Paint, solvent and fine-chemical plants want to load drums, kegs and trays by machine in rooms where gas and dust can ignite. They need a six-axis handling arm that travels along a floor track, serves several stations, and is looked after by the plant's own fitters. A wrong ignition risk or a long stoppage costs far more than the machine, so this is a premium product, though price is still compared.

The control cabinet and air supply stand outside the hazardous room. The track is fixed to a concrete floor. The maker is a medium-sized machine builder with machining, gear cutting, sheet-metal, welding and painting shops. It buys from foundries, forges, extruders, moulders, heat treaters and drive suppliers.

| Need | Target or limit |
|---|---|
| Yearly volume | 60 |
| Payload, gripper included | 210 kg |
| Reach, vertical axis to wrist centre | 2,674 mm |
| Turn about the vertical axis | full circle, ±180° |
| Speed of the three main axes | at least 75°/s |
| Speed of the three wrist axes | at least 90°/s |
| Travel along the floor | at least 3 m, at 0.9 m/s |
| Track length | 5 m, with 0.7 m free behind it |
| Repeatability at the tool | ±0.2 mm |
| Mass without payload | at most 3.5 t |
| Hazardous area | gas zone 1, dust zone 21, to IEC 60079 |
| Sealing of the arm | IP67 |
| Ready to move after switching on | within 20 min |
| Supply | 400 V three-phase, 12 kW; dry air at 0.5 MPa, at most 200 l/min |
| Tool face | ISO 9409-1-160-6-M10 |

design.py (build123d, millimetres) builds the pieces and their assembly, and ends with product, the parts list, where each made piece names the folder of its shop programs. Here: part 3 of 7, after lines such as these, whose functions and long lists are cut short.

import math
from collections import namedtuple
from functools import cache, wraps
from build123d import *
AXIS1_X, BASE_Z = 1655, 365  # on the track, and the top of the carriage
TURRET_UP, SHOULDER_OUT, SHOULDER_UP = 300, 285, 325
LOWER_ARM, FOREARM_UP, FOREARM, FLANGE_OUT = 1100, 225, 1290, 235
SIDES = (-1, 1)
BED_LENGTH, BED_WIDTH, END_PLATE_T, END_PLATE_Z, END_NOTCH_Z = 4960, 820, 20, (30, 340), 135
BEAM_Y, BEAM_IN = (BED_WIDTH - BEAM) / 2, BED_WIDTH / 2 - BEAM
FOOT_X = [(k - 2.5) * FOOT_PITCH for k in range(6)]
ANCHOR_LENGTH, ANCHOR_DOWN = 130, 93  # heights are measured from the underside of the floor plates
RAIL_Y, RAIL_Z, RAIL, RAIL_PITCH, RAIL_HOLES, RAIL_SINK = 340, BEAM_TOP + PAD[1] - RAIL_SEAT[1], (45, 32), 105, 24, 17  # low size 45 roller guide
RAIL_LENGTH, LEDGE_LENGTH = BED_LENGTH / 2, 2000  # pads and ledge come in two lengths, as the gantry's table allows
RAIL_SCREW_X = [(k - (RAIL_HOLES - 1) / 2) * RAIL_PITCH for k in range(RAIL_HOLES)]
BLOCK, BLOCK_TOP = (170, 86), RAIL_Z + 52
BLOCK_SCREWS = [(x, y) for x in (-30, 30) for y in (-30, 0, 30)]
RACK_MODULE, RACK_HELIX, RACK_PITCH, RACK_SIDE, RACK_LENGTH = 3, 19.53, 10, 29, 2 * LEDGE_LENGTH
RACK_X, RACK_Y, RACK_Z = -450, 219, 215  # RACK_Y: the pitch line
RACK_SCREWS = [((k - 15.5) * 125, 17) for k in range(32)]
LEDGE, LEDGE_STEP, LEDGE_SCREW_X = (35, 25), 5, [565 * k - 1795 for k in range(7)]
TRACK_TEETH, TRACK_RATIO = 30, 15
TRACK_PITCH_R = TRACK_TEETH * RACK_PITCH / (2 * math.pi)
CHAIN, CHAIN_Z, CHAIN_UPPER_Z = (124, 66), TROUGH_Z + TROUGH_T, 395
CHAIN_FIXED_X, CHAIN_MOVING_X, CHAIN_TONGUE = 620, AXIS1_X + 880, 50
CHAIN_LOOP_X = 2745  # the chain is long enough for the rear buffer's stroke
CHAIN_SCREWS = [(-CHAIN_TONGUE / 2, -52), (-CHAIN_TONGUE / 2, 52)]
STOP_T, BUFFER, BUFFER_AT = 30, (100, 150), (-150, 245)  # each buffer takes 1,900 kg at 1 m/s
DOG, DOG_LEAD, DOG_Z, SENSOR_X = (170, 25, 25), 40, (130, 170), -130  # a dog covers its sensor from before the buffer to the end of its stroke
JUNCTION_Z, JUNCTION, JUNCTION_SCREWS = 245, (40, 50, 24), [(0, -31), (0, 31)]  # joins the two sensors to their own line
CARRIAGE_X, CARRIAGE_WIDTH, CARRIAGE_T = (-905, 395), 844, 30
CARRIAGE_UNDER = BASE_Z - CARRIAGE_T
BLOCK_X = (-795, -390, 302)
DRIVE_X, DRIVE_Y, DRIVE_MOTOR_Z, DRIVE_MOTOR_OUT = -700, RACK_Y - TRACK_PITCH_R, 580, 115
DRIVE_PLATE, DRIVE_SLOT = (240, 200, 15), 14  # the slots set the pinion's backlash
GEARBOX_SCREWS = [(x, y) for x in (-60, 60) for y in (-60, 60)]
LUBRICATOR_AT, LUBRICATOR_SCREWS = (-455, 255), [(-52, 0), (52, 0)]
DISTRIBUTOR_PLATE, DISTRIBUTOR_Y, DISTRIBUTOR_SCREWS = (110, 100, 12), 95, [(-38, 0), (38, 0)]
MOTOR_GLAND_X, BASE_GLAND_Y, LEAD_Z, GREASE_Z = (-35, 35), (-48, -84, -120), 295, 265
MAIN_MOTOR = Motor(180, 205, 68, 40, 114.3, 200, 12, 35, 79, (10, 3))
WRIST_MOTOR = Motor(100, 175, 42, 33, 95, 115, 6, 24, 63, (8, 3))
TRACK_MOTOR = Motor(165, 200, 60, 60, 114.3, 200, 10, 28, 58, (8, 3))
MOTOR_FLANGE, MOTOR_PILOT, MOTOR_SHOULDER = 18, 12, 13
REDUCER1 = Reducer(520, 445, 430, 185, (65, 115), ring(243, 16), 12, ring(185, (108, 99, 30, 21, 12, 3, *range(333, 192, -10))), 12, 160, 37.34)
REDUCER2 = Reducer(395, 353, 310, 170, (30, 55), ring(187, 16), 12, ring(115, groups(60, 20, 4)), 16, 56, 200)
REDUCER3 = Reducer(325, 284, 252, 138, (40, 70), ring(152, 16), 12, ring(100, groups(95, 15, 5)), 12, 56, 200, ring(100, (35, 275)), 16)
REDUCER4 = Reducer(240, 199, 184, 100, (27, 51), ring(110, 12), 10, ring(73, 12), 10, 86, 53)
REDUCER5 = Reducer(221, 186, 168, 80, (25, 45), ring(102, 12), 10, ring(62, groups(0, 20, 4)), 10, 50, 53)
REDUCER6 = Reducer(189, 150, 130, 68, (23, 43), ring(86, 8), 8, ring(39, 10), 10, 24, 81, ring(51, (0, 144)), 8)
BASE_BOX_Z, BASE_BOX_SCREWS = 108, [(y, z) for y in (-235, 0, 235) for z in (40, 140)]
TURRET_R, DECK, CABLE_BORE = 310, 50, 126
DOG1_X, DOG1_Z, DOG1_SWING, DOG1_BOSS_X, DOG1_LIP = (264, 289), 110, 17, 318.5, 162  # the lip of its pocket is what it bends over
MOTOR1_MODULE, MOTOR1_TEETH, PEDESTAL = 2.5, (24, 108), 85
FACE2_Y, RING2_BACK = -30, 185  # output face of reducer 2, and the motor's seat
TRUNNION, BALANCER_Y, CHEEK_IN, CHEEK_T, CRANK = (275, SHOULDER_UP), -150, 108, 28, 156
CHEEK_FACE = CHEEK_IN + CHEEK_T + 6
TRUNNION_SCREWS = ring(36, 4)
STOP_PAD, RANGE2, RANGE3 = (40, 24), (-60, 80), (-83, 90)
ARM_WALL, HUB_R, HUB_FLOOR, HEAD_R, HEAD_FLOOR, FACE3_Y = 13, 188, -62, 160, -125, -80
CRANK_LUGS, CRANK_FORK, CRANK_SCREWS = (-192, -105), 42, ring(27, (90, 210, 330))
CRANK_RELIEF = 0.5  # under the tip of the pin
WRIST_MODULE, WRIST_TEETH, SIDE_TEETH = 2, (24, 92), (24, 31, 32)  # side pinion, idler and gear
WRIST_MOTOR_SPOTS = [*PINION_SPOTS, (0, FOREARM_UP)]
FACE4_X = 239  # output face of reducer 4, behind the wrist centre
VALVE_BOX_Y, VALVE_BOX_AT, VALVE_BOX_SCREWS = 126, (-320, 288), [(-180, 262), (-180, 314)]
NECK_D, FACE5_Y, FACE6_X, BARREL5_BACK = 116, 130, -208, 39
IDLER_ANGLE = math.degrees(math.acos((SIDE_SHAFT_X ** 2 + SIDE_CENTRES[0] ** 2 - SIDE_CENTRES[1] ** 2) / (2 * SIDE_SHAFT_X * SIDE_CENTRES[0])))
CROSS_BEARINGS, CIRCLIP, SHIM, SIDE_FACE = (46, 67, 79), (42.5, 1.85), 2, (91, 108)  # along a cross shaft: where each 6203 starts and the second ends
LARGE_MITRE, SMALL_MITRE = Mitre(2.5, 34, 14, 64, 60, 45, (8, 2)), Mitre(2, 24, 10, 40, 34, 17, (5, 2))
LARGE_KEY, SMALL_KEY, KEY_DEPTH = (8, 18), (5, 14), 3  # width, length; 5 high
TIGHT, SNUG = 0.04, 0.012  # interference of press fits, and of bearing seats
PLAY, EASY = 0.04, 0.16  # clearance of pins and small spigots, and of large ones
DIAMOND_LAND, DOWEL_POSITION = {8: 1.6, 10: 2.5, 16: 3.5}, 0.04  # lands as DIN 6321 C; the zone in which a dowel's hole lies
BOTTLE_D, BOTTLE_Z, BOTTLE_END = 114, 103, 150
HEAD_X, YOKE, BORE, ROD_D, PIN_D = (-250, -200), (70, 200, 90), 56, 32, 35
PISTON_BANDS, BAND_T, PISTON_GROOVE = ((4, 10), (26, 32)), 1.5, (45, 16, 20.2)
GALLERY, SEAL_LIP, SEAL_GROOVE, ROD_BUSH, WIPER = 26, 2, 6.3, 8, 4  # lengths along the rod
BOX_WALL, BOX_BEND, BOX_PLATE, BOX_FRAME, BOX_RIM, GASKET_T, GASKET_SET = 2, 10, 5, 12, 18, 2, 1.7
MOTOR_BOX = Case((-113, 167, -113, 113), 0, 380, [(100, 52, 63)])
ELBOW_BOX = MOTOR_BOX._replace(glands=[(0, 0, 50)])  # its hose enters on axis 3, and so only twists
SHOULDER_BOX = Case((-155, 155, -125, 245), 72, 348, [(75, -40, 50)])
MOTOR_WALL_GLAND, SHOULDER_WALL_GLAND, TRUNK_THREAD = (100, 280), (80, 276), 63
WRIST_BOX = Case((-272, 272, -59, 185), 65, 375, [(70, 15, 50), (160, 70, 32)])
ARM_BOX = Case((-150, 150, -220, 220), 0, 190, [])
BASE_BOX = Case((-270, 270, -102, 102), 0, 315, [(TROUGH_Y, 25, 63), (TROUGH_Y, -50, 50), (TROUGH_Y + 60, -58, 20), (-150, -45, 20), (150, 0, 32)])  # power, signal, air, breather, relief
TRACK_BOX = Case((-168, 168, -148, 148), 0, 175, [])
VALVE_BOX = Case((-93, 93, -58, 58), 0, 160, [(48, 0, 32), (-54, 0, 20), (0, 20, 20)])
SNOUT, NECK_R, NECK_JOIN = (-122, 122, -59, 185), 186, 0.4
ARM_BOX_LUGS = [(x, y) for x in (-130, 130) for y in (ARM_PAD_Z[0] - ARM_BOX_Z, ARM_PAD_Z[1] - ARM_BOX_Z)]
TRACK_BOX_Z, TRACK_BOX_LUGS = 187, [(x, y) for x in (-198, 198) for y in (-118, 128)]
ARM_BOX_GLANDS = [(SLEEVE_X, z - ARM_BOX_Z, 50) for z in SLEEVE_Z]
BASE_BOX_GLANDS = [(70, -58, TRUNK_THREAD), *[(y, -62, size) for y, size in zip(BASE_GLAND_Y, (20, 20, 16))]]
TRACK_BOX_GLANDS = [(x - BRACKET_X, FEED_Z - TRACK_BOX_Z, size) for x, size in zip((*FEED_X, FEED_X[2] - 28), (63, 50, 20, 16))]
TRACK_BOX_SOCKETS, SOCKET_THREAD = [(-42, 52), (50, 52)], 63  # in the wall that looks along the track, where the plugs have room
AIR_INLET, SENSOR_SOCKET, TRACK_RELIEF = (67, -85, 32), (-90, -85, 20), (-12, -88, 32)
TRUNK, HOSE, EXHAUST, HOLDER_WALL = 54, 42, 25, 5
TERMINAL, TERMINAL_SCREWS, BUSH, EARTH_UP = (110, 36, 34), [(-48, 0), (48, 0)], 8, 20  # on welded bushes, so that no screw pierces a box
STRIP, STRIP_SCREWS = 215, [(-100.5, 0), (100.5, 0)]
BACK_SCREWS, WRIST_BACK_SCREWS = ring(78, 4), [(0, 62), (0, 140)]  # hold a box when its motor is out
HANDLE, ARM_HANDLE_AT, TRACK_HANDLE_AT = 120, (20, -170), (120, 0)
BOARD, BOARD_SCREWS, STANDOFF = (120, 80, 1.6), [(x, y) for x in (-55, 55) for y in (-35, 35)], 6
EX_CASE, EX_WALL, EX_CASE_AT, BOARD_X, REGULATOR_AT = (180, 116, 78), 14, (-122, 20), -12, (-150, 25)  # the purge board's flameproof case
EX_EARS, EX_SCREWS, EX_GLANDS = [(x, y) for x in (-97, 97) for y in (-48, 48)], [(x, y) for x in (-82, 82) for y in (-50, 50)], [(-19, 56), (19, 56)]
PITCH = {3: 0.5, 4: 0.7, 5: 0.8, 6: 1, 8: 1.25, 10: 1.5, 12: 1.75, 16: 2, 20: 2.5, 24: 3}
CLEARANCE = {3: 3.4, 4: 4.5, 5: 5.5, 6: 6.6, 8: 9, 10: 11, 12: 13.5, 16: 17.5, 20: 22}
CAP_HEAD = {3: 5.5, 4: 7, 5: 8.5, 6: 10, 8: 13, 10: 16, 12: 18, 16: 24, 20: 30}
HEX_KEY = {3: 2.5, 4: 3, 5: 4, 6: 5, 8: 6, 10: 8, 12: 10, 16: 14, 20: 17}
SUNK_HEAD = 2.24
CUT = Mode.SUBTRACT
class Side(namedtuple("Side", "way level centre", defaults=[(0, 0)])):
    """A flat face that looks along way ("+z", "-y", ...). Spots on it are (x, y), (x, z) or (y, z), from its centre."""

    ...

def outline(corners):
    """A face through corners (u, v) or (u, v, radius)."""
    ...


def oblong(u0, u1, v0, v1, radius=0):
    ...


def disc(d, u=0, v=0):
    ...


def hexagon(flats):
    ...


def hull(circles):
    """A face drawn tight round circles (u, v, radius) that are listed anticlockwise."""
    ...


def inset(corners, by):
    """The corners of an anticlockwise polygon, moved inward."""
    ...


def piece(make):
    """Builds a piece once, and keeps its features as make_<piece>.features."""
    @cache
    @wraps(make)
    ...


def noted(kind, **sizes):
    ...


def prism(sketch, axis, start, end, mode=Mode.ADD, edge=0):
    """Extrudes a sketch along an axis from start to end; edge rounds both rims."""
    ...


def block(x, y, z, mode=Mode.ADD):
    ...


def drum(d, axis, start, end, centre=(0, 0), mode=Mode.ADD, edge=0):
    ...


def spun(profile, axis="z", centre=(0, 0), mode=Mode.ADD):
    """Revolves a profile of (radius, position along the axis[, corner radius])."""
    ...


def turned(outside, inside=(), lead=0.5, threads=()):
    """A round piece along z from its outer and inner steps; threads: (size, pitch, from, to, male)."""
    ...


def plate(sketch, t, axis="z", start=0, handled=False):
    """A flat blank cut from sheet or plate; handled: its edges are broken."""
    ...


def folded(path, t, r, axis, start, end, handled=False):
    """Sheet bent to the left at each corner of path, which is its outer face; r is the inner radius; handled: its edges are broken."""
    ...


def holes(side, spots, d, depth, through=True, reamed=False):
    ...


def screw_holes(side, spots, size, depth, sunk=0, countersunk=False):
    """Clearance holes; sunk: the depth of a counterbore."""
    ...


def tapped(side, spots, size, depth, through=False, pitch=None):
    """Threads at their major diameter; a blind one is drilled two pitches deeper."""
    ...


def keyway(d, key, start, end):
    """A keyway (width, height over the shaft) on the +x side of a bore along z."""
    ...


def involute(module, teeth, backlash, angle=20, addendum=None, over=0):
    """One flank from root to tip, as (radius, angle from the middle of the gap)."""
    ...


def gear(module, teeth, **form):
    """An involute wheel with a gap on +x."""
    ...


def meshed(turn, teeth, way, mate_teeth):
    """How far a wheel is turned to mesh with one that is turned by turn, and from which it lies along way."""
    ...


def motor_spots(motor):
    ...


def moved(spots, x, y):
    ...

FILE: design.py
@piece
def make_balancer_piston():
    """Rides on two guide bands, with the seal between them."""
    land, ((a, b), (c, d)), (root, near, far) = BORE - 0.4, PISTON_BANDS, PISTON_GROOVE
    with BuildPart() as p:
        turned([(land, 0, a), (BORE - 2 * BAND_T, a, b), (land, b, near), (root, near, far), (land, far, c), (BORE - 2 * BAND_T, c, d), (land, d, 36)], [(26, 0, 7), (24, 7, 36)], 0.3, [(24, 3, 7, 36, False)])
    return p.part


@piece
def make_rod_bush():
    with BuildPart() as p:
        turned([(40 + TIGHT, 0, ROD_BUSH)], [(ROD_D + 2 * PLAY + TIGHT, 0, ROD_BUSH)])  # the bore closes as the bush is pressed in
    return p.part


@piece
def make_trunnion_pin():
    """z runs inward from the cheek's outer face."""
    neck = CHEEK_FACE - YOKE[1] / 2 - 3.2
    with BuildPart() as p:
        turned([(90, -8, 0), (50 - PLAY, 0, neck), (40 - PLAY, neck, neck + 30)], lead=1)
        screw_holes(Side("-z", -8), TRUNNION_SCREWS, 8, 8)
    return p.part


@piece
def make_crank_pin():
    """Only its head seats: the tip stays clear of the bore's floor."""
    with BuildPart() as p:
        turned([(70, -6, 0), (PIN_D - PLAY, 0, CRANK_LUGS[1] - CRANK_LUGS[0] - CRANK_RELIEF)], lead=1)
        screw_holes(Side("-z", -6), [(u, -v) for u, v in CRANK_SCREWS], 6, 6)
    return p.part


# ================================================================ sealed boxes: z runs from the back plate to the lid
def box_corners(case):
    x0, x1, y0, y1 = case.span
    if case is WRIST_BOX:  # wings over the lower arm's head
        return [(x1, 57), (x1, y1), (x0, y1), (x0, 57), (-62, y0), (62, y0)]
    return [(x0, y0), (x1, y0), (x1, y1), (x0, y1)]


def box_outline(corners, by=0):
    return outline([(*c, max(BOX_BEND + BOX_WALL - by, 5)) for c in inset(corners, by)])


def lid_spots(case):
    """A screw at each corner of the frame, and between them at 160 mm at most."""
    corners, spots = inset(box_corners(case), BOX_WALL + 10.5), []
    for a, b in zip(corners, corners[1:] + corners[:1]):
        steps = math.ceil(math.dist(a, b) / 160)
        spots += [(a[0] + (b[0] - a[0]) * k / steps, a[1] + (b[1] - a[1]) * k / steps) for k in range(steps)]
    return spots


def half_wrap(span, start, end):
    """Two sides of a box; turned half round, it is the other two."""
    x0, x1, y0, y1 = span
    folded([(x1 - 36, y0), (x1, y0), (x1, y1), (x0 + 36.1, y1)], BOX_WALL, BOX_BEND, "z", start, end, handled=True)


def box_wrap(case):
    with BuildPart() as p:
        half_wrap(case.span, case.start + BOX_PLATE, case.depth)
    return p.part


def frame_z(case):
    return case.depth - BOX_PLATE - GASKET_SET


def rim(case, by):
    shape = box_outline(box_corners(case), by) - box_outline(box_corners(case), BOX_WALL + BOX_RIM)
    return shape - [disc(13, u, v) for u, v in motor_spots(WRIST_MOTOR) if v < 0] if case is WRIST_BOX else shape  # room for the key at motor 6


def box_frame(case):
    with BuildPart() as p:
        plate(rim(case, BOX_WALL), BOX_FRAME, "z", frame_z(case) - BOX_FRAME)
        tapped(Side("+z", frame_z(case)), lid_spots(case), 5, 7)  # blind, so that no air passes the gasket
    return p.part


def box_gasket(case):
    with BuildPart() as p:
        plate(rim(case, BOX_WALL + 0.5) - [disc(CLEARANCE[5], *spot) for spot in lid_spots(case)], GASKET_T, "z", frame_z(case))
    return p.part


def gland_holes(top, glands):
    """A hose fitting is too large to tap for, and takes a lock nut."""
    for size in sorted({size for *_, size in glands}):
        spots = [(x, y) for x, y, s in glands if s == size]
        if size > 32:
            holes(top, spots, size + 0.5, BOX_PLATE)
        else:
            tapped(top, spots, size, BOX_PLATE, True, 1.5)

def box_lid(case):
    top = Side("+z", case.depth)
    with BuildPart() as p:
        plate(box_outline(box_corners(case), BOX_WALL + 0.5), BOX_PLATE, "z", case.depth - BOX_PLATE, handled=True)
        screw_holes(top, lid_spots(case), 5, BOX_PLATE, countersunk=True)
        gland_holes(top, case.glands)
    return p.part


def motor_holes(motor, u=0, v=0):
    return [disc(motor.pilot + 1.5, u, v), *[disc(CLEARANCE[motor.screw], *spot) for spot in moved(motor_spots(motor), u, v)]]


def box_back(sketch, glands=()):
    with BuildPart() as p:
        plate(sketch, BOX_PLATE, handled=True)
        gland_holes(Side("+z", BOX_PLATE), glands)
    return p.part


def motor_back(sketch, screws):
    """Ground parallel, as the motor's flange is clamped on it"""
    with BuildPart() as p:
        plate(sketch, BOX_PLATE)
        screw_holes(Side("+z", BOX_PLATE), screws, 5, BOX_PLATE, countersunk=True)
    return p.part


def with_lugs(case, lugs):
    """A back plate with a lug under each screw."""
    shape = box_outline(box_corners(case))
    for x, y in lugs:
        inward = (-40 * math.copysign(abs(x) > case.span[1], x), -40 * math.copysign(abs(y) > case.span[3], y))
        shape += oblong(min(x, x + inward[0]) - 18, max(x, x + inward[0]) + 18, min(y, y + inward[1]) - 18, max(y, y + inward[1]) + 18, 5)
    return shape - [disc(CLEARANCE[8], *spot) for spot in lugs]


# where the terminals sit in each box: a block of 10 poles at a main motor, and strips of 30 in two tiers elsewhere
TERMINAL_AT = {"motor": [(82, -73)], "shoulder": [(20, 175)], "wrist": [(0, 145)], "arm": [(0, -10), (0, -90)], "base": [(120, 8), (120, 60)], "track": [(-20, 108), (-20, 62)]}
DEVICE_X, VALVE_SCREWS, VALVE_HIGH, SWITCH_HIGH = (-54, -18, 18, 54), [(0, -30), (0, 30)], 85, 60  # flow switch, valve and two pressure switches


@piece
def make_motor_box_back():
    return motor_back(box_outline(box_corners(MOTOR_BOX)) - motor_holes(MAIN_MOTOR), BACK_SCREWS)


@piece
def make_motor_box_wrap():
    return box_wrap(MOTOR_BOX)


@piece
def make_motor_box_frame():
    return box_frame(MOTOR_BOX)


@piece
def make_motor_box_gasket():
    return box_gasket(MOTOR_BOX)


@piece
def make_motor_box_lid():
    return box_lid(MOTOR_BOX)


@piece
def make_elbow_box_lid():
    return box_lid(ELBOW_BOX)


@piece
def make_motor_box_hose_wall():
    with BuildPart() as p:
        half_wrap(MOTOR_BOX.span, BOX_PLATE, MOTOR_BOX.depth)
        holes(Side("+y", MOTOR_BOX.span[3]), [MOTOR_WALL_GLAND], TRUNK_THREAD + 0.5, BOX_WALL)
    return p.part


@piece
def make_shoulder_box_hose_wall():
    with BuildPart() as p:
        half_wrap(SHOULDER_BOX.span, SHOULDER_BOX.start + BOX_PLATE, SHOULDER_BOX.depth)
        holes(Side("+x", SHOULDER_BOX.span[1]), [SHOULDER_WALL_GLAND], TRUNK_THREAD + 0.5, BOX_WALL)
    return p.part


@piece
def make_shoulder_box_back():
    return motor_back(disc(2 * NECK_R) - motor_holes(MAIN_MOTOR), BACK_SCREWS)


@piece
def make_shoulder_box_wrap():
    return box_wrap(SHOULDER_BOX)


@piece
def make_shoulder_box_frame():
    return box_frame(SHOULDER_BOX)


@piece
def make_shoulder_box_gasket():
    return box_gasket(SHOULDER_BOX)


@piece
def make_shoulder_box_lid():
    return box_lid(SHOULDER_BOX)


@piece
def make_wrist_box_back():
    return motor_back(oblong(*SNOUT, BOX_BEND + BOX_WALL) - [hole for y, z in WRIST_MOTOR_SPOTS for hole in motor_holes(WRIST_MOTOR, y, z - FOREARM_UP)], WRIST_BACK_SCREWS)


@piece
def make_wrist_box_frame():
    return box_frame(WRIST_BOX)


@piece
def make_wrist_box_gasket():
    return box_gasket(WRIST_BOX)


@piece
def make_wrist_box_lid():
    return box_lid(WRIST_BOX)


@piece
def make_arm_box_back():
    return box_back(with_lugs(ARM_BOX, ARM_BOX_LUGS), ARM_BOX_GLANDS)


@piece
def make_arm_box_wrap():
    return box_wrap(ARM_BOX)


@piece
def make_arm_box_frame():
    return box_frame(ARM_BOX)


@piece
def make_arm_box_gasket():
    return box_gasket(ARM_BOX)


@piece
def make_arm_box_lid():
    return box_lid(ARM_BOX)


@piece
def make_base_box_back():
    return box_back(box_outline(box_corners(BASE_BOX)) - [disc(CLEARANCE[8], y, z - BASE_BOX_Z) for y, z in BASE_BOX_SCREWS], BASE_BOX_GLANDS)


@piece
def make_base_box_wrap():
    return box_wrap(BASE_BOX)


@piece
def make_base_box_frame():
    return box_frame(BASE_BOX)


@piece
def make_base_box_gasket():
    return box_gasket(BASE_BOX)


@piece
def make_base_box_lid():
    return box_lid(BASE_BOX)


@piece
def make_track_box_back():
    return box_back(with_lugs(TRACK_BOX, TRACK_BOX_LUGS), [*TRACK_BOX_GLANDS, AIR_INLET, SENSOR_SOCKET, TRACK_RELIEF])


@piece
def make_track_box_wrap():
    return box_wrap(TRACK_BOX)


@piece
def make_track_box_socket_wall():
    with BuildPart() as p:
        half_wrap(TRACK_BOX.span, BOX_PLATE, TRACK_BOX.depth)
        holes(Side("+x", TRACK_BOX.span[1]), TRACK_BOX_SOCKETS, SOCKET_THREAD + 0.5, BOX_WALL)
    return p.part


@piece
def make_track_box_frame():
    return box_frame(TRACK_BOX)


@piece
def make_track_box_gasket():
    return box_gasket(TRACK_BOX)


@piece
def make_track_box_lid():
    return box_lid(TRACK_BOX)


@piece
def make_valve_box_back():
    return box_back(outline([(-93, -58, 12), (160, -58, 12), (160, 58, 12), (-93, 58, 12)]) - [disc(CLEARANCE[8], x - VALVE_BOX_AT[0], VALVE_BOX_AT[1] - z) for x, z in VALVE_BOX_SCREWS])


@piece
def make_valve_box_wrap():
    return box_wrap(VALVE_BOX)


@piece
def make_valve_box_frame():
    return box_frame(VALVE_BOX)


@piece
def make_valve_box_gasket():
    return box_gasket(VALVE_BOX)


@piece
def make_valve_box_lid():
    return box_lid(VALVE_BOX)


@piece
def make_shoulder_box_neck():
    with BuildPart() as p:
        prism(disc(2 * NECK_R) - disc(2 * (NECK_R - BOX_WALL)) - oblong(-NECK_JOIN / 2, NECK_JOIN / 2, -NECK_R - 5, 0), "z", BOX_PLATE, SHOULDER_BOX.start)
        noted("rolled", r=NECK_R - BOX_WALL, t=BOX_WALL, gap=NECK_JOIN, start=BOX_PLATE, end=SHOULDER_BOX.start)
    return p.part


@piece
def make_shoulder_box_front():
    with BuildPart() as p:
        plate(box_outline(box_corners(SHOULDER_BOX)) + disc(2 * NECK_R) - oblong(-135, 135, -108, 108, 20), BOX_PLATE, "z", SHOULDER_BOX.start, handled=True)
    return p.part


@piece
def make_wrist_box_snout():
    with BuildPart() as p:
        half_wrap(SNOUT, BOX_PLATE, WRIST_BOX.start)
    return p.part


@piece
def make_wrist_box_front():
    with BuildPart() as p:
        opening = outline([(-56, SNOUT[2] + 6, 3), (56, SNOUT[2] + 6, 3), (56, 40, 3), (114, 40, 5), (114, SNOUT[3] - 8, 5), (-114, SNOUT[3] - 8, 5), (-114, 40, 5), (-56, 40, 3)])
        plate(box_outline(box_corners(WRIST_BOX)) + oblong(*SNOUT, BOX_BEND + BOX_WALL) - opening, BOX_PLATE, "z", WRIST_BOX.start, handled=True)
    return p.part


WRIST_SEAM, WRIST_PLUGS = 92, [(130, 245), (130, 305)]


@piece
def make_wrist_box_top():
    a, b, c, d = box_corners(WRIST_BOX)[:4]
    with BuildPart() as p:
        folded([(a[0], WRIST_SEAM + 0.1), b, c, (d[0], WRIST_SEAM + 0.1)], BOX_WALL, BOX_BEND, "z", WRIST_BOX.start + BOX_PLATE, WRIST_BOX.depth, handled=True)
        holes(Side("-x", d[0]), WRIST_PLUGS, 16.5, BOX_WALL)
    return p.part


@piece
def make_wrist_box_bottom():
    a, _, _, d, e, f = box_corners(WRIST_BOX)
    with BuildPart() as p:
        folded([(d[0], WRIST_SEAM), d, e, f, a, (a[0], WRIST_SEAM)], BOX_WALL, BOX_BEND, "z", WRIST_BOX.start + BOX_PLATE, WRIST_BOX.depth, handled=True)
    return p.part


@piece
def make_rating_plate():
    with BuildPart() as p:
        plate(oblong(-50, 50, -70, 70, 6), 1)
    return p.part


# ================================================================ bought parts
def stud(size, start, end, pitch=None):
    drum(size, "z", *sorted((start, end)))
    noted("stud", thread=(size, pitch or PITCH[size], start, end))


def headed(size, length, head, top, key):
    """A screw: head is its profile from the shank up."""
    lead = min(0.6, 0.12 * size)
    with BuildPart() as p:
        spun([(0, -length), (size / 2 - lead, -length), (size / 2, lead - length), *head, (0, top)])
        prism(hexagon(key), "z", top - 0.55 * key, top, CUT)
    return p.part


@cache
def cap_screw(size, length):
    r = CAP_HEAD[size] / 2
    return headed(size, length, [(size / 2, 0), (r, 0), (r, 0.9 * size), (r - 0.09 * size, size)], size, HEX_KEY[size])


@cache
def sunk_screw(size, length):
    return headed(size, length, [(size / 2, (1 - SUNK_HEAD) * size / 2), (SUNK_HEAD * size / 2, 0)], 0, 0.6 * size)


@cache
def button_screw(size, length):
    return headed(size, length, [(size / 2, 0), (0.95 * size, 0), (0.95 * size, 0.08 * size), (0.8 * size, 0.32 * size), (0.38 * size, 0.55 * size)], 0.55 * size, 0.6 * size)


@cache
def nut(size, high):
    with BuildPart() as p:
        prism(hexagon(1.5 * size) - disc(size), "z", 0, high)
    return p.part


@cache
def sleeve(bore, outside, length):
    with BuildPart() as p:
        prism(disc(outside) - disc(bore), "z", 0, length)
    return p.part


@cache
def pin(d, start, end):
    with BuildPart() as p:
        drum(d, "z", start, end)
        chamfer(p.edges().filter_by(GeomType.CIRCLE), min(0.1 * d, 0.6))
    return p.part


@cache
def diamond_pin(d, shank, head):
    """The round shank, under z = 0, is pressed in. The head bears on two lands along y, and enters a hole that lies 0.08 off along x."""
    land = DIAMOND_LAND[d] / 2
    reach = math.sqrt(((d - PLAY) / 2) ** 2 - land ** 2)
    waist = land + reach * math.tan(math.radians(30))
    tip = waist / math.tan(math.radians(30))
    with BuildPart() as p:
        turned([(d, -shank, 0), (d - PLAY, 0, head)], lead=0.6)
        prism(disc(2 * d) - outline([(waist, 0), (0, tip), (-waist, 0), (0, -tip)]), "z", 0, head, CUT)
    return p.part


@cache
def bearing_ring(size, outer):
    bore, outside, width = size
    race = bore + 0.32 * (outside - bore)
    with BuildPart() as p:
        turned([(outside if outer else race, 0, width)], [(race + 0.1 if outer else bore, 0, width)], 0.4)
    return p.part


@cache
def o_ring(bore, cord):
    with BuildPart() as p:
        Torus((bore + cord) / 2, cord / 2)
    return p.part


@cache
def parallel_key(key):
    """Lies along z on the floor of its seat, at x = 0."""
    with BuildPart() as p:
        prism(oblong(-key[0] / 2, key[0] / 2, -key[1] / 2, key[1] / 2, key[0] / 2), "x", 0, 5)
    return p.part


def fitted_key(d, key, start, end):
    """The key that comes in the shaft of a bought unit."""
    prism(oblong(-key[0] / 2 + 0.01, key[0] / 2 - 0.01, start, end, key[0] / 2 - 0.01), "x", d / 2 - 3, d / 2 + key[1])


def gland(size):
    """Its sealing insert is not drawn"""
    flats, bore, thread = {63: (75, 55, 13), 50: (60, 43, 13), 32: (38, 26, 9), 20: (24, 14, 9), 16: (20, 8, 9)}[size]
    with BuildPart() as p:
        stud(size, 0, -thread, 1.5)
        prism(hexagon(flats), "z", 0, 5)
        drum(size, "z", 5, 12)
        prism(hexagon(flats), "z", 12, 24)
        spun([(0, 24), (flats / 2, 24), (flats / 2 - 1, 30, 3), (0, 30)])
        drum(bore, "z", -thread, 30, mode=CUT)
    return p.part


def lock_nut(size, flats, high):
    with BuildPart() as p:
        prism(hexagon(flats), "z", 0, high)
        tapped(Side("+z", high), [(0, 0)], size, high, True, 1.5)
    return p.part


@piece
def make_hose_gland():
    return gland(50)


@piece
def make_hose_nut():
    return lock_nut(50, 60, 6)


@piece
def make_trunk_gland():
    return gland(TRUNK_THREAD)


@piece
def make_fine_gland():
    return gland(16)


@piece
def make_large_gland():
    return gland(32)


@piece
def make_small_gland():
    return gland(20)


def socket(size, flats, thread):
    """A round bulkhead socket; its contacts are not drawn"""
    with BuildPart() as p:
        stud(size, 0, -thread, 1.5)
        prism(hexagon(flats), "z", 0, 6)
        drum(size + 2, "z", 6, 26)
        drum(size - 6, "z", 12, 26, mode=CUT)
        block((size / 2 - 5, size / 2 - 2), (-1.5, 1.5), (12, 26))  # coding key
    return p.part


@piece
def make_supply_socket():
    return socket(SOCKET_THREAD, 75, 12)


@piece
def make_socket_nut():
    return lock_nut(SOCKET_THREAD, 75, 7)


@piece
def make_sensor_socket():
    return socket(SENSOR_SOCKET[2], 24, 9)


@piece
def make_sensor_junction():
    w, d, h = JUNCTION
    with BuildPart() as p:
        block((-8, 8), (-36, 36), (0, 4))
        prism(oblong(-w / 2, w / 2, -d / 2, d / 2, 4), "z", 0, h)
        screw_holes(Side("+z", 4), JUNCTION_SCREWS, 4, 4)
    return p.part


@piece
def make_air_coupling():
    with BuildPart() as p:
        stud(32, 0, -12, 1.5)
        prism(hexagon(41), "z", 0, 8)
        spun([(0, 8), (11, 8), (11, 16), (14, 16), (14, 36, 1), (0, 36)])
        drum(10, "z", -12, 36, mode=CUT)
    return p.part


@cache
def grommet(hole, length):
    """Pushed into a hole from z = 0."""
    r = hole / 2
    with BuildPart() as p:
        spun([(r - 2, -length), (r - 0.5, -length), (r + 0.25, 1.5 - length), (r + 0.25, 0), (r + 3, 0), (r + 3, 2), (r - 2, 2, 1)])
    return p.part


def taper_plug(size, pitch, length):
    with BuildPart() as p:
        stud(size, 0, -length, pitch)
        prism(hexagon(size / 2), "z", -length / 2, 0, CUT)
    return p.part


@piece
def make_grease_plug():
    return taper_plug(10, 1, 8)


@piece
def make_flange_plug():
    return taper_plug(16, 1.5, 10)


@piece
def make_oil_plug():
    return taper_plug(20, 1.5, 14)


@piece
def make_filling_coupling():
    with BuildPart() as p:
        stud(20, 0, -14, 1.5)
        prism(hexagon(27), "z", 0, 7)
        drum(18, "z", 7, 22, edge=1)
    return p.part


def rail_section(gap=0):
    w, h = RAIL[0] / 2 + gap, RAIL[1] + gap
    half = [(w, 0), (w, 9), (w - 5, 14), (w - 5, 18 - gap), (w, 23 - gap), (w, h - 3), (w - 3, h)]
    return outline(half + [(-y, z) for y, z in half[::-1]])


@piece
def make_guide_rail():
    with BuildPart() as p:
        prism(rail_section(), "x", -RAIL_LENGTH / 2, RAIL_LENGTH / 2)
        screw_holes(Side("+z", RAIL[1]), [(x, 0) for x in RAIL_SCREW_X], 12, RAIL[1], RAIL_SINK)
    return p.part


@piece
def make_guide_block():
    top = BLOCK_TOP - RAIL_Z
    with BuildPart() as p:
        prism(oblong(-BLOCK[1] / 2, BLOCK[1] / 2, 9, top, 2) - rail_section(0.04), "x", -BLOCK[0] / 2, BLOCK[0] / 2)
        tapped(Side("+z", top), BLOCK_SCREWS, 10, 14)
    return p.part


RACK_SKEW = RACK_SIDE * math.tan(math.radians(RACK_HELIX))


@piece
def make_rack():
    """Teeth toward -y, the pitch line on y = 0, a gap at x = 0 at half height. Its four matched lengths are drawn as one"""
    slope, half = math.tan(math.radians(20)) / math.cos(math.radians(RACK_HELIX)), RACK_PITCH / 4 + 0.05
    root, tip, count = 1.25 * RACK_MODULE, -RACK_MODULE, RACK_LENGTH // RACK_PITCH
    teeth = [(k * RACK_PITCH + x - RACK_LENGTH / 2, y) for k in range(count) for x, y in
             ((half - root * slope, root), (half - tip * slope, tip), (RACK_PITCH - half + tip * slope, tip), (RACK_PITCH - half + root * slope, root))]
    side = outline([(-RACK_LENGTH / 2, RACK_SIDE + tip), (-RACK_LENGTH / 2, root), *teeth, (RACK_LENGTH / 2, root), (RACK_LENGTH / 2, RACK_SIDE + tip)])
    with BuildPart() as p:
        add(Solid.extrude(Pos(-RACK_SKEW / 2) * side, Vector(RACK_SKEW, 0, RACK_SIDE)))
        screw_holes(Side("+z", RACK_SIDE), RACK_SCREWS, 8, RACK_SIDE, 9)
    return p.part


@piece
def make_track_pinion():
    twist, module = -math.degrees(RACK_SKEW / TRACK_PITCH_R), RACK_PITCH / math.pi
    face = gear(module, TRACK_TEETH, angle=21.1, addendum=RACK_MODULE)
    with BuildPart() as p:
        add(Solid.extrude_linear_with_rotation(Pos(0, 0, 1) * Rot(0, 0, twist * (1 / RACK_SIDE - 0.5)) * face, (0, 0, 0), (0, 0, RACK_SIDE - 2), twist * (1 - 2 / RACK_SIDE)))
        drum(62, "z", RACK_SIDE - 5, RACK_SIDE + 20)
        drum(40, "z", 0, RACK_SIDE + 20, mode=CUT)
        keyway(40, (12, 3), 0, RACK_SIDE + 20)
    return p.part


@piece
def make_cable_chain():
    """Fully enclosed; it lies in the trough and loops back to the carriage."""
    (w, h), top = CHAIN, CHAIN_UPPER_Z + CHAIN[1]

    def loop(inward):
        z0, z1 = CHAIN_Z + inward, top - inward
        r, end = (z1 - z0) / 2, CHAIN_LOOP_X + (z1 - z0) / 2
        return outline([(CHAIN_FIXED_X, z0), (end, z0, r), (end, z1, r), (CHAIN_MOVING_X, z1), (CHAIN_MOVING_X, (z0 + z1) / 2), (CHAIN_FIXED_X, (z0 + z1) / 2)])
    with BuildPart() as p:
        prism(loop(0) - loop(h), "y", -w / 2, w / 2)
        prism(loop(5) - loop(h - 5), "y", 8 - w / 2, w / 2 - 8, CUT)
        for x, z in ((CHAIN_FIXED_X, CHAIN_Z), (CHAIN_MOVING_X, CHAIN_UPPER_Z)):
            block((x - CHAIN_TONGUE, x), (-w / 2, w / 2), (z, z + 5))
            screw_holes(Side("+z", z + 5, (x, 0)), CHAIN_SCREWS, 6, 5)
    return p.part


def buffer(d, high, size, length):
    with BuildPart() as p:
        spun([(0, 0), (d / 2, 0), (d / 2, high, d / 8), (0, high)])
        stud(size, 0, -length)
    return p.part


@piece
def make_track_buffer():
    return buffer(*BUFFER, 12, 18)


@piece
def make_shoulder_pad():
    return buffer(*STOP_PAD, 10, 12)


@piece
def make_limit_sensor():
    with BuildPart() as p:
        stud(18, 0, -23, 1)
        prism(hexagon(24), "z", 0, 4)
        drum(17, "z", 4, 30)
    return p.part


@piece
def make_lubricator():
    with BuildPart() as p:
        prism(oblong(-62, 62, -34, 34, 8), "z", 0, 8)
        spun([(0, 8), (34, 8), (34, 105), (43, 112), (43, 300, 4), (0, 300)])
        screw_holes(Side("+z", 8), LUBRICATOR_SCREWS, 6, 8)
    return p.part


@piece
def make_distributor():
    with BuildPart() as p:
        block((-46, 46), (-22, 22), (0, 25))
        screw_holes(Side("+z", 25), DISTRIBUTOR_SCREWS, 5, 25)
    return p.part


GEARBOX_HIGH = DRIVE_MOTOR_Z - BASE_Z - DRIVE_PLATE[2]
PINION_DOWN = BASE_Z + DRIVE_PLATE[2] - RACK_Z


@piece
def make_gearbox_case():
    """Right-angle gearbox: the output points down from z = 0, the motor's flange faces -y."""
    flange = Side("-y", -DRIVE_MOTOR_OUT, (0, GEARBOX_HIGH))
    with BuildPart() as p:
        prism(oblong(-73, 73, -73, 73, 12), "z", 0, 14)
        spun([(0, -95), (38, -95), (38, -15), (55 - PLAY / 2, -15), (55 - PLAY / 2, 0), (66, 0), (66, GEARBOX_HIGH - 60), (0, GEARBOX_HIGH - 60)])
        prism(outline([(-68, GEARBOX_HIGH - 68), (70, GEARBOX_HIGH - 68), (70, GEARBOX_HIGH + 30, 8), (30, GEARBOX_HIGH + 72, 8), (-68, GEARBOX_HIGH + 72)]), "x", -68, 68, edge=4)
        drum(132, "y", 14 - DRIVE_MOTOR_OUT, -60, flange.centre)
        prism(Pos(*flange.centre) * oblong(-82, 82, -82, 82, 12), "y", -DRIVE_MOTOR_OUT, 20 - DRIVE_MOTOR_OUT)
        drum(TRACK_MOTOR.pilot + PLAY, "y", -DRIVE_MOTOR_OUT, 14 - DRIVE_MOTOR_OUT, flange.centre, CUT)
        drum(50.1, "y", -DRIVE_MOTOR_OUT, -24, flange.centre, CUT)
        spun([(0, -96), (25.05, -96), (25.05, 40), (30, 40), (30, 60.1), (25.05, 60.1), (25.05, GEARBOX_HIGH + 30), (0, GEARBOX_HIGH + 30)], mode=CUT)
        drum(60, "y", -45.1, -35, flange.centre, CUT)
        tapped(Side("-z", 0), GEARBOX_SCREWS, 10, 14, True)
        tapped(flange, motor_spots(TRACK_MOTOR), 10, 20, True)
    return p.part


@piece
def make_gearbox_output():
    shoulder = RACK_SIDE + 20 - PINION_DOWN
    with BuildPart() as p:
        spun([(0, 1 - PINION_DOWN), (20, 1 - PINION_DOWN), (20, shoulder), (25, shoulder), (25, 40.05), (29, 40.05), (29, 60.05), (25, 60.05), (25, GEARBOX_HIGH + 28), (0, GEARBOX_HIGH + 28)])
        fitted_key(40, (12, 3), 4 - PINION_DOWN, shoulder - 3)
        tapped(Side("-z", 1 - PINION_DOWN), [(0, 0)], 12, 28)
    return p.part


@piece
def make_gearbox_input():
    """Along z, from the output's axis toward the motor."""
    end = DRIVE_MOTOR_OUT - 16
    with BuildPart() as p:
        spun([(0, 26), (25, 26), (25, 35.05), (29, 35.05), (29, 45.05), (25, 45.05), (25, end), (0, end)])
        drum(TRACK_MOTOR.shaft, "z", 54, end, mode=CUT)
        keyway(TRACK_MOTOR.shaft, TRACK_MOTOR.key, 54, end)
    return p.part


# Servo motors: the flange lies on z = 0, the shaft points to -z, and the keyed sockets stand on the +x side.
def motor_outline(m):
    h = m.side / 2
    cut = 2 * h - math.sqrt(2) * (m.circle / 2 - CAP_HEAD[m.screw] / 2 - 2)
    return outline([(h, cut - h, 4), (h, h - cut, 4), (h - cut, h, 4), (cut - h, h, 4), (-h, h - cut, 4), (-h, cut - h, 4), (cut - h, -h, 4), (h - cut, -h, 4)])


def motor_sockets(m):
    """Where the power, brake and encoder leads plug in."""
    return [(m.side / 2 + 11, -0.17 * m.side, m.stator - 10), (0.42 * m.side + 9, 0, m.stator + m.brake - 5), (0.3 * m.side + 9, 0.1 * m.side, m.stator + m.brake + m.encoder - 8)]


def motor_socket(m, k):
    if m is not TRACK_MOTOR:
        x, y, z = motor_sockets(m)[k]
        block((x - 18, x + 9), (y - 9, y + 9), (z - 24, z - 8))
        drum(17, "z", z - 8, z, (x, y))


def motor_stator(m):
    h, journal = m.side / 2, m.shaft + 5.1
    with BuildPart() as p:
        prism(oblong(-h, h, -h, h, 0.07 * m.side), "z", 0, MOTOR_FLANGE)
        prism(motor_outline(m), "z", MOTOR_FLANGE, m.stator)
        spun([(0, 0), (m.pilot / 2, 0), (m.pilot / 2, 0.6 - MOTOR_PILOT), (m.pilot / 2 - 0.6, -MOTOR_PILOT), (0, -MOTOR_PILOT)])
        prism(disc(m.pilot + 2) - disc(m.pilot - 3.2), "z", -10.4, -7.6, CUT)  # O-ring groove
        for turn in range(0, 360, 90):  # cooling ribs
            for v in (-0.12 * m.side, 0, 0.12 * m.side):
                prism(Rot(0, 0, turn) * oblong(h - 3, h + 1, v - 0.025 * m.side, v + 0.025 * m.side), "z", MOTOR_FLANGE + 10, m.stator - 40, CUT)
        motor_socket(m, 0)
        drum(journal, "z", -MOTOR_PILOT, m.stator, mode=CUT)
        drum(0.55 * m.side + 1.5, "z", 24.9, m.stator - 19.9, mode=CUT)
        screw_holes(Side("+z", MOTOR_FLANGE), motor_spots(m), m.screw, MOTOR_FLANGE)
    return p.part


def motor_rotor(m):
    r, pack, end = m.shaft / 2, 0.275 * m.side, m.stator + m.brake
    with BuildPart() as p:
        spun([(0, -m.reach), (r - 0.5, -m.reach), (r, 0.5 - m.reach), (r, -MOTOR_SHOULDER), (r + 2.5, -MOTOR_SHOULDER), (r + 2.5, 25), (pack, 25), (pack, m.stator - 20), (r + 2.5, m.stator - 20),
              (r + 2.5, m.stator + 10), (pack, m.stator + 10), (pack, m.stator + 16), (r, m.stator + 16), (r, end), (5, end), (5, end + 15), (0, end + 15)])
        fitted_key(m.shaft, m.key, 3 - m.reach, -0.45 * m.reach)
        tapped(Side("-z", -m.reach), [(0, 0)], *((12, 28) if m is MAIN_MOTOR else (8, 19)))
    return p.part


def motor_brake(m):
    with BuildPart() as p:
        prism(motor_outline(m) if m is TRACK_MOTOR else disc(0.84 * m.side), "z", m.stator, m.stator + m.brake)
        motor_socket(m, 1)
        drum(m.shaft + 6, "z", m.stator, m.stator + m.brake, mode=CUT)
        drum(0.55 * m.side + 2, "z", m.stator + 9.7, m.stator + 16.3, mode=CUT)
    return p.part


def motor_encoder(m):
    start = m.stator + m.brake
    with BuildPart() as p:
        prism(motor_outline(m) if m is TRACK_MOTOR else disc(0.6 * m.side), "z", start, start + m.encoder)
        fillet(p.edges().group_by(Axis.Z)[-1], 3)
        motor_socket(m, 2)
        drum(10.2, "z", start, start + 17, mode=CUT)
        if m is TRACK_MOTOR:
            tapped(Side("-y", -m.side / 2), [(x, start + m.encoder / 2) for x in MOTOR_GLAND_X], 20, 11, pitch=1.5)
    return p.part


# Cycloidal reducers: the output face lies on z = 0 and the body runs to +z; cranks, discs and pins are not drawn.
def races(r):
    """Inner and outer radius of the two main bearings, their width, and where each starts."""
    width = round(0.17 * r.length)
    return r.carrier / 2 - round(0.04 * r.carrier), r.carrier / 2, width, (15, r.length - width - 4)


def reducer_case(r):
    r1, r0, width, (front, rear) = races(r)
    (f0, f1), pilot, middle = r.flange, r.pilot / 2, (r0 + r1) / 2
    body = min(pilot - 4, r0 + 10)
    with BuildPart() as p:
        spun([(r0, 8), (pilot, 8), (pilot, f0), (r.outside / 2, f0), (r.outside / 2, f1), (pilot, f1), (pilot, f1 + 6), (pilot - 2.4, f1 + 6), (pilot - 2.4, f1 + 10), (pilot, f1 + 10),
              (pilot, f1 + 17), (body, f1 + 19), (body, r.length), (r0, r.length), (r0, rear), (middle, rear), (middle, front + width), (r0, front + width)])
        screw_holes(Side("-z", f0), r.case_spots, r.case_screw, f1 - f0)
    return p.part


def reducer_carrier(r):
    r1, r0, width, (front, rear) = races(r)
    bore, lip = r.input / 2 + 0.05, r1 + 0.4 * (r0 - r1)
    mouth = {REDUCER5.length: LARGE_MITRE.hub + 14, REDUCER6.length: SMALL_MITRE.hub + 14}.get(r.length, r.input + 14) / 2
    with BuildPart() as p:
        spun([(bore, 0), (r0 - 6.5, 0), (r0 - 6.5, 2.4), (r0 - 2.5, 2.4), (r0 - 2.5, 0), (r0 - 0.8, 0), (r0, 0.8), (r0, 7), (r1, 7), (r1, rear + width + 0.05), (lip, rear + width + 0.05), (lip, r.length),
              (mouth, r.length), (mouth, r.length - 15), (bore, r.length - 15), (bore, 40.05), (bore + 3, 40.05), (bore + 3, 29.95), (bore, 29.95)])
        if r is REDUCER4:
            drum(110, "z", 0, 5, mode=CUT)
        tapped(Side("-z", 0), [(u, -v) for u, v in r.out_spots], r.out_screw, 2 * r.out_screw)
        if r.dowels:
            holes(Side("-z", 0), [(u, -v) for u, v in r.dowels], r.dowel, 1.5 * r.dowel, False, True)
    return p.part


def reducer_input(r):
    h = r.input / 2
    mitre = {REDUCER5.length: LARGE_MITRE, REDUCER6.length: SMALL_MITRE}.get(r.length)
    end = r.length - {REDUCER5.length: 14, REDUCER6.length: 10 + SHIM, REDUCER4.length: 0, REDUCER1.length: 20}.get(r.length, -10)
    with BuildPart() as p:
        spun([(0, 8), (h, 8), (h, 30), (h + 2.5, 30), (h + 2.5, 40), (h, 40), (h, end), (0, end)])
        if r is REDUCER1:  # the centre gear stands above the carrier
            drum(r.input, "z", -2, 8)
            prism(gear(MOTOR1_MODULE, MOTOR1_TEETH[1]), "z", -24, -4)
            drum(r.input, "z", -4, -2)
            drum(CABLE_BORE + 6, "z", -24, end, mode=CUT)
        elif r is REDUCER4:
            drum(60, "z", 0, end, mode=CUT)
            drum(70, "z", end - 41, end, mode=CUT)
            keyway(70, (LARGE_KEY[0], 2), end - 41, end)
        elif mitre:
            back = end + SHIM * (r is REDUCER6)
            drum(mitre.bore + SNUG, "z", end, back + 20)
            fitted_key(mitre.bore, mitre.key, back + 2, back + 18)
        else:
            drum(MAIN_MOTOR.shaft, "z", end - 60, end, mode=CUT)
            keyway(MAIN_MOTOR.shaft, MAIN_MOTOR.key, end - 60, end)
    return p.part


def main_bearing(r):
    r1, r0, width, _ = races(r)
    return sleeve(2 * r1 + 0.1, 2 * r0, width)


def lip_seal(r):
    r1, r0, *_ = races(r)
    return sleeve(2 * r1 + 0.1, 2 * r0, 6)


@piece
def make_reducer_1_case():
    return reducer_case(REDUCER1)


@piece
def make_reducer_1_carrier():
    return reducer_carrier(REDUCER1)


@piece
def make_reducer_1_input():
    return reducer_input(REDUCER1)


@piece
def make_reducer_2_case():
    return reducer_case(REDUCER2)


@piece
def make_reducer_2_carrier():
    return reducer_carrier(REDUCER2)


@piece
def make_reducer_2_input():
    return reducer_input(REDUCER2)


@piece
def make_reducer_3_case():
    return reducer_case(REDUCER3)


@piece
def make_reducer_3_carrier():
    return reducer_carrier(REDUCER3)


@piece
def make_reducer_3_input():
    return reducer_input(REDUCER3)


@piece
def make_reducer_4_case():
    return reducer_case(REDUCER4)


@piece
def make_reducer_4_carrier():
    return reducer_carrier(REDUCER4)


@piece
def make_reducer_4_input():
    return reducer_input(REDUCER4)


@piece
def make_reducer_5_case():
    return reducer_case(REDUCER5)


@piece
def make_reducer_5_carrier():
    return reducer_carrier(REDUCER5)


@piece
def make_reducer_5_input():
    return reducer_input(REDUCER5)


@piece
def make_reducer_6_case():
    return reducer_case(REDUCER6)


@piece
def make_reducer_6_carrier():
    return reducer_carrier(REDUCER6)


@piece
def make_reducer_6_input():
    return reducer_input(REDUCER6)


@piece
def make_track_motor_stator():
    return motor_stator(TRACK_MOTOR)


@piece
def make_track_motor_rotor():
    return motor_rotor(TRACK_MOTOR)


@piece
def make_track_motor_brake():
    return motor_brake(TRACK_MOTOR)


@piece
def make_track_motor_encoder():
    return motor_encoder(TRACK_MOTOR)


@piece
def make_main_motor_stator():
    return motor_stator(MAIN_MOTOR)


@piece
def make_main_motor_rotor():
    return motor_rotor(MAIN_MOTOR)


@piece
def make_main_motor_brake():
    return motor_brake(MAIN_MOTOR)


@piece
def make_main_motor_encoder():
    return motor_encoder(MAIN_MOTOR)


@piece
def make_wrist_motor_stator():
    return motor_stator(WRIST_MOTOR)


@piece
def make_wrist_motor_rotor():
    return motor_rotor(WRIST_MOTOR)


@piece
def make_wrist_motor_brake():
    return motor_brake(WRIST_MOTOR)


@piece
def make_wrist_motor_encoder():
    return motor_encoder(WRIST_MOTOR)

def mitre_gear(g):
    """A straight mitre gear whose cone has its apex at the origin, with a gap and the keyway on +x."""
    r, slant, virtual = g.module * g.teeth / 2, math.sqrt(0.5), g.teeth * math.sqrt(2)
    cone = r / slant
    heel = lambda h: (r + h * slant, r - h * slant)
    toe = 1 - g.face / cone
    flank = [(radius * math.cos(math.pi / virtual - a) - cone, radius * math.sin(math.pi / virtual - a)) for radius, a in involute(g.module, virtual, 0.07 * g.module)]
    flank[0] = (-1.6 * g.module, flank[0][1])
    corners = [Vector(heel(h)[0], s * w, heel(h)[1]) for s in (1, -1) for h, w in flank[::s]]
    tooth = Solid.make_loft([Wire.make_polygon([c * k for c in corners]) for k in (1, toe)], True)
    root, back = heel(-1.25 * g.module), heel(-4 * g.module)
    with BuildPart() as p:
        spun([(g.bore / 2, toe * root[1] - 0.3), (toe * root[0] - 0.3, toe * root[1] - 0.3), (root[0] + 0.3, root[1] + 0.3), (back[0], back[1] + 0.6), (g.hub / 2, back[1] + 0.6), (g.hub / 2, g.back), (g.bore / 2 + 0.5, g.back), (g.bore / 2, g.back - 0.5)])
        add([Rot(0, 0, (k + 0.5) * 360 / g.teeth) * tooth for k in range(g.teeth)])
        keyway(g.bore, g.key, 0, g.back)
    return p.part


@piece
def make_large_mitre():
    return mitre_gear(LARGE_MITRE)


@piece
def make_small_mitre():
    return mitre_gear(SMALL_MITRE)


@piece
def make_accumulator():
    """Along z from the face that seats on the head. A nut on its neck holds it to the plate, however far its port screws home."""
    r, length = BOTTLE_D / 2, BOTTLE_END - HEAD_X[1]
    with BuildPart() as p:
        spun([(0, 0), (r + 5, 0, 3), (r + 5, 62, 3), (r, 66), (r, length - 26), (r + 4, length - 23), (r + 4, length), (0, length)])
        stud(22, 0, -14, 1.5)
        prism(disc(38) - disc(30), "z", 0, 2.4, CUT)  # O-ring groove
        stud(28, length, length + 38, 1.5)
        drum(16, "z", length + 38, length + 50, edge=1)  # gas valve
        drum(10, "z", -14, 30, mode=CUT)
        spun([(0, 25), (r - 12, 25, 15), (r - 12, length - 30, 15), (0, length - 30)], mode=CUT)
    return p.part


@piece
def make_accumulator_nut():
    return lock_nut(28, 41, 10)


@piece
def make_gauge():
    with BuildPart() as p:
        stud(14, 0, -12, 1.5)
        prism(hexagon(19), "z", 0, 10)
        drum(40, "z", 10, 34, edge=2)
    return p.part


@piece
def make_bursting_disc():
    with BuildPart() as p:
        stud(14, 0, -12, 1.5)
        prism(hexagon(19) - disc(8), "z", 0, 14)
    return p.part


@piece
def make_rod_eye():
    """Its load never lifts, so its bearing (ISO 12240-1 series E, 35 x 55) slides dry on PTFE fabric. Eye, bearing and spacers are drawn as one"""
    with BuildPart() as p:
        prism(hull([(0, 0, 42), (74, -16, 6), (74, 16, 6)]) - disc(PIN_D), "y", -17, 17)
        drum(25, "x", 73, 80, mode=CUT)
        tapped(Side("+x", 73), [(0, 0)], 24, 32)
    return p.part


@piece
def make_trunnion_bush():
    with BuildPart() as p:
        spun([(20, -3), (28, -3), (28, 0), (23 + TIGHT / 2, 0), (23 + TIGHT / 2, 30), (20, 30)])
    return p.part


def terminal_row(length, screws, poles):
    _, d, h = TERMINAL
    pitch = (length - 28) / poles
    with BuildPart() as p:
        block((-length / 2, length / 2), (-d / 2, d / 2), (0, 6))
        block((14 - length / 2, length / 2 - 14), (-d / 2, d / 2), (6, h))
        add([Solid.make_box(0.8, d, 2, Plane((pitch * (k - poles / 2) - 0.4, -d / 2, h - 2))) for k in range(1, poles)], mode=CUT)
        screw_holes(Side("+z", 6), screws, 4, 6)
    return p.part


@piece
def make_terminal_block():
    return terminal_row(TERMINAL[0], TERMINAL_SCREWS, 10)


@piece
def make_terminal_strip():
    return terminal_row(STRIP, STRIP_SCREWS, 30)


@piece
def make_handle():
    x = HANDLE / 2
    with BuildPart() as p:
        prism(outline([(-x - 5, 0), (-x - 5, 30, 12), (x + 5, 30, 12), (x + 5, 0), (x - 5, 0), (x - 5, 21, 4), (5 - x, 21, 4), (5 - x, 0)]), "y", -6, 6)
    return p.part


def small_device(high):
    with BuildPart() as p:
        block((-16, 16), (-36, 36), (0, 5))
        prism(oblong(-16, 16, -23, 23, 3), "z", 5, high - 12)
        drum(20, "z", high - 12, high)
        screw_holes(Side("+z", 5), VALVE_SCREWS, 4, 5)
    return p.part


@piece
def make_exhaust_valve():
    return small_device(VALVE_HIGH)


@piece
def make_flow_switch():
    return small_device(VALVE_HIGH)


@piece
def make_air_regulator():
    with BuildPart() as p:
        add(small_device(VALVE_HIGH))
        drum(46, "z", 36, 60, edge=3)  # diaphragm
    return p.part


@piece
def make_pressure_switch():
    return small_device(SWITCH_HIGH)


@piece
def make_relief_valve():
    """Its sprung disc and its spark barrier are not drawn"""
    with BuildPart() as p:
        stud(32, 0, -9, 1.5)
        prism(hexagon(41), "z", 0, 8)
        drum(40, "z", 8, 32, edge=2)
        drum(25, "z", -9, 24, mode=CUT)
    return p.part


@cache
def hose_holder(d, high):
    """Stands on z = 0; the hose lies along x, and can turn in the lined ring."""
    with BuildPart() as p:
        block((-14, 14), (-14, 14), (0, high))
        drum(d + 2 * HOLDER_WALL - 1, "x", -14, 14, (0, high))
        drum(d + 1, "x", -14, 14, (0, high), CUT)
    return p.part


@piece
def make_flame_arrester():
    with BuildPart() as p:
        stud(20, 0, -9, 1.5)
        prism(hexagon(27), "z", 0, 8)
        drum(25, "z", 8, 30, edge=2)
        drum(10, "z", -9, 22, mode=CUT)
    return p.part


@cache
def shaft_seal(shaft, outside, width):
    """Its lip looks toward +z."""
    r = shaft / 2
    with BuildPart() as p:
        spun([(r + 1, 0), (outside / 2 + 0.1, 0), (outside / 2 + 0.1, width), (r + 1.5, width), (r - 0.4, 0.7 * width), (r + 1, 0.4 * width)])
    return p.part


@piece
def make_cup_plug():
    r = (17 + TIGHT) / 2
    with BuildPart() as p:
        spun([(0, 6), (r, 6, 1.5), (r, 0), (r - 1, 0), (r - 1, 5, 0.5), (0, 5)])
    return p.part


@cache
def end_washer(d, t, size):
    """Countersunk from z = 0."""
    with BuildPart() as p:
        drum(d, "z", -t, 0)
        screw_holes(Side("+z", 0), [(0, 0)], size, t, countersunk=True)
    return p.part


@piece
def make_input_shim():
    with BuildPart() as p:
        add(sleeve(SMALL_MITRE.bore + 0.1, 24, SHIM))
        keyway(SMALL_MITRE.bore, (SMALL_KEY[0] + 0.2, 2), 0, SHIM)
    return p.part


@piece
def make_circlip():
    with BuildPart() as p:
        prism(disc(CIRCLIP[0]) - disc(35.5, 1) - oblong(0, 25, -4, 4), "z", 0, CIRCLIP[1] - 0.1)
    return p.part


@piece
def make_dog_screw():
    """A shoulder screw; z = 0 is its shoulder."""
    with BuildPart() as p:
        stud(10, 0, -16)
        drum(12 - PLAY, "z", 0, 30)
        drum(18, "z", 30, 39)
        prism(hexagon(6), "z", 34, 39, CUT)
    return p.part


@piece
def make_rod_seal():
    """A U-ring: its two lips spread toward the oil."""
    r = ROD_D / 2
    with BuildPart() as p:
        spun([(r, 0), (r + 4, 0), (r + 4, 2), (r + 4.5, 4.7), (r + 4, 5.7), (r, 5.7), (r - 0.5, 4.7), (r, 2)])
    return p.part


@piece
def make_blanking_plug():
    with BuildPart() as p:
        stud(16, 0, -9, 1.5)
        spun([(0, 0), (10, 0), (10, 3, 1), (0, 3)])
        prism(hexagon(8), "z", -2, 3, CUT)
    return p.part


@piece
def make_plug_nut():
    return lock_nut(16, 20, 5)


@piece
def make_earth_stud():
    with BuildPart() as p:
        drum(18, "z", 0, 4)
        stud(8, 4, 18)
    return p.part


@piece
def make_purge_board():
    """Two channels, each with its own pressure switch and relay, count the purge while air flows, and open the drives' enable loop when the pressure falls."""
    with BuildPart() as p:
        with BuildSketch():
            RectangleRounded(BOARD[0], BOARD[1], 2)
            with Locations(*BOARD_SCREWS):
                Circle(1.6, mode=CUT)
        extrude(amount=BOARD[2])
    return p.part


def ex_outline(by=0):
    return oblong(by - EX_CASE[0] / 2, EX_CASE[0] / 2 - by, by - EX_CASE[1] / 2, EX_CASE[1] / 2 - by, 4 if by else 8)


@piece
def make_board_case():
    """The board is live before the purge, so it lies in a flameproof case."""
    w, d, h = EX_CASE
    with BuildPart() as p:
        prism(ex_outline(), "z", 0, h)
        prism(oblong(-w / 2 - 14, w / 2 + 14, 2 - d / 2, d / 2 - 2, 6), "z", 0, 6)
        prism(ex_outline(EX_WALL), "z", EX_WALL - STANDOFF, h, CUT)
        for spot in moved(BOARD_SCREWS, BOARD_X, 0):
            drum(8, "z", EX_WALL - STANDOFF, EX_WALL, spot)
        screw_holes(Side("+z", 6), EX_EARS, 4, 6)
        tapped(Side("+z", EX_WALL), moved(BOARD_SCREWS, BOARD_X, 0), 3, 7)
        tapped(Side("+z", h), EX_SCREWS, 6, 15)
        tapped(Side("+x", w / 2), EX_GLANDS, 20, EX_WALL, True, 1.5)
    return p.part


@piece
def make_board_case_lid():
    with BuildPart() as p:
        prism(ex_outline(), "z", 0, 10)
        screw_holes(Side("+z", 10), EX_SCREWS, 6, 10)
    return p.part


@piece
def make_terminal_bush():
    with BuildPart() as p:
        drum(8, "z", 0, BUSH)
        tapped(Side("+z", BUSH), [(0, 0)], 4, BUSH, True)
    return p.part


# ================================================================ where everything goes
GROUND = Pos(0, 0, ANCHOR_DOWN)
ENDS = [Location(), Rot(0, 0, 180)]
FEET = [side * Pos(x, BED_WIDTH / 2) for side in ENDS for x in FOOT_X]
RAILS = [Pos(x * RAIL_LENGTH / 2, y * RAIL_Y, RAIL_Z) for x in SIDES for y in SIDES]
RACK_AT = Pos(RACK_X, RACK_Y, RACK_Z)
LEDGE_AT = Pos(RACK_X, BEAM_IN - LEDGE[0] / 2, RACK_Z + LEDGE_STEP - LEDGE[1] / 2)
COVERS = [Pos(s * BED_LENGTH / 4) * side for s in SIDES for side in ENDS]
CARRIAGE = Pos(AXIS1_X)
SADDLES = [CARRIAGE * Pos(x) * side * Pos(0, RAIL_Y) for x in BLOCK_X for side in ENDS]
SENSOR_Y = DOG[2] + 18 - BEAM_IN
DISTRIBUTOR_AT = CARRIAGE * Side("+x", CARRIAGE_X[0] + DISTRIBUTOR_PLATE[2]).at(DISTRIBUTOR_Y, CARRIAGE_UNDER - DISTRIBUTOR_PLATE[1] / 2)
DRIVE = CARRIAGE * Pos(DRIVE_X, DRIVE_Y, BASE_Z + DRIVE_PLATE[2])
TRACK_MESH = Rot(0, 0, 90 + ((AXIS1_X + DRIVE_X - RACK_X) / RACK_PITCH + 0.5) % 1 * 360 / TRACK_TEETH)
TRACK_MOTOR_AT = DRIVE * Side("-y", -DRIVE_MOTOR_OUT).at(0, GEARBOX_HIGH)
TRACK_GLAND_Z = TRACK_MOTOR.stator + TRACK_MOTOR.brake + TRACK_MOTOR.encoder / 2

BASE = CARRIAGE * Pos(0, 0, BASE_Z)
TURRET = BASE * Pos(0, 0, TURRET_UP)
STOP_DOG = BASE * Side("+x", DOG1_X[0]).at(0, DOG1_Z) * Rot(0, 0, -DOG1_SWING)
ARM = TURRET * Pos(-SHOULDER_OUT, 0, SHOULDER_UP)
ELBOW = ARM * Pos(0, 0, LOWER_ARM)
WRIST = ELBOW * Pos(-FOREARM, 0, FOREARM_UP)
BALANCER = TURRET * Pos(TRUNNION[0], BALANCER_Y, TRUNNION[1])
BARREL = BALANCER * Side("+x", 0).at()
REDUCER_AT = {1: TURRET * Side("-z", 0).at(), 2: ARM * Side("+y", FACE2_Y).at(), 3: ELBOW * Side("+y", FACE3_Y).at(),
              4: WRIST * Side("+x", FACE4_X).at(), 5: WRIST * Side("-y", FACE5_Y).at(), 6: WRIST * Side("+x", FACE6_X).at()}

# Each wheel is turned so that a tooth stands in its partner's gap; keys and shafts turn with it.
IDLER_MESH, MITRE_MESH = meshed(0, SIDE_TEETH[0], IDLER_ANGLE, SIDE_TEETH[1]), 180 / SMALL_MITRE.teeth
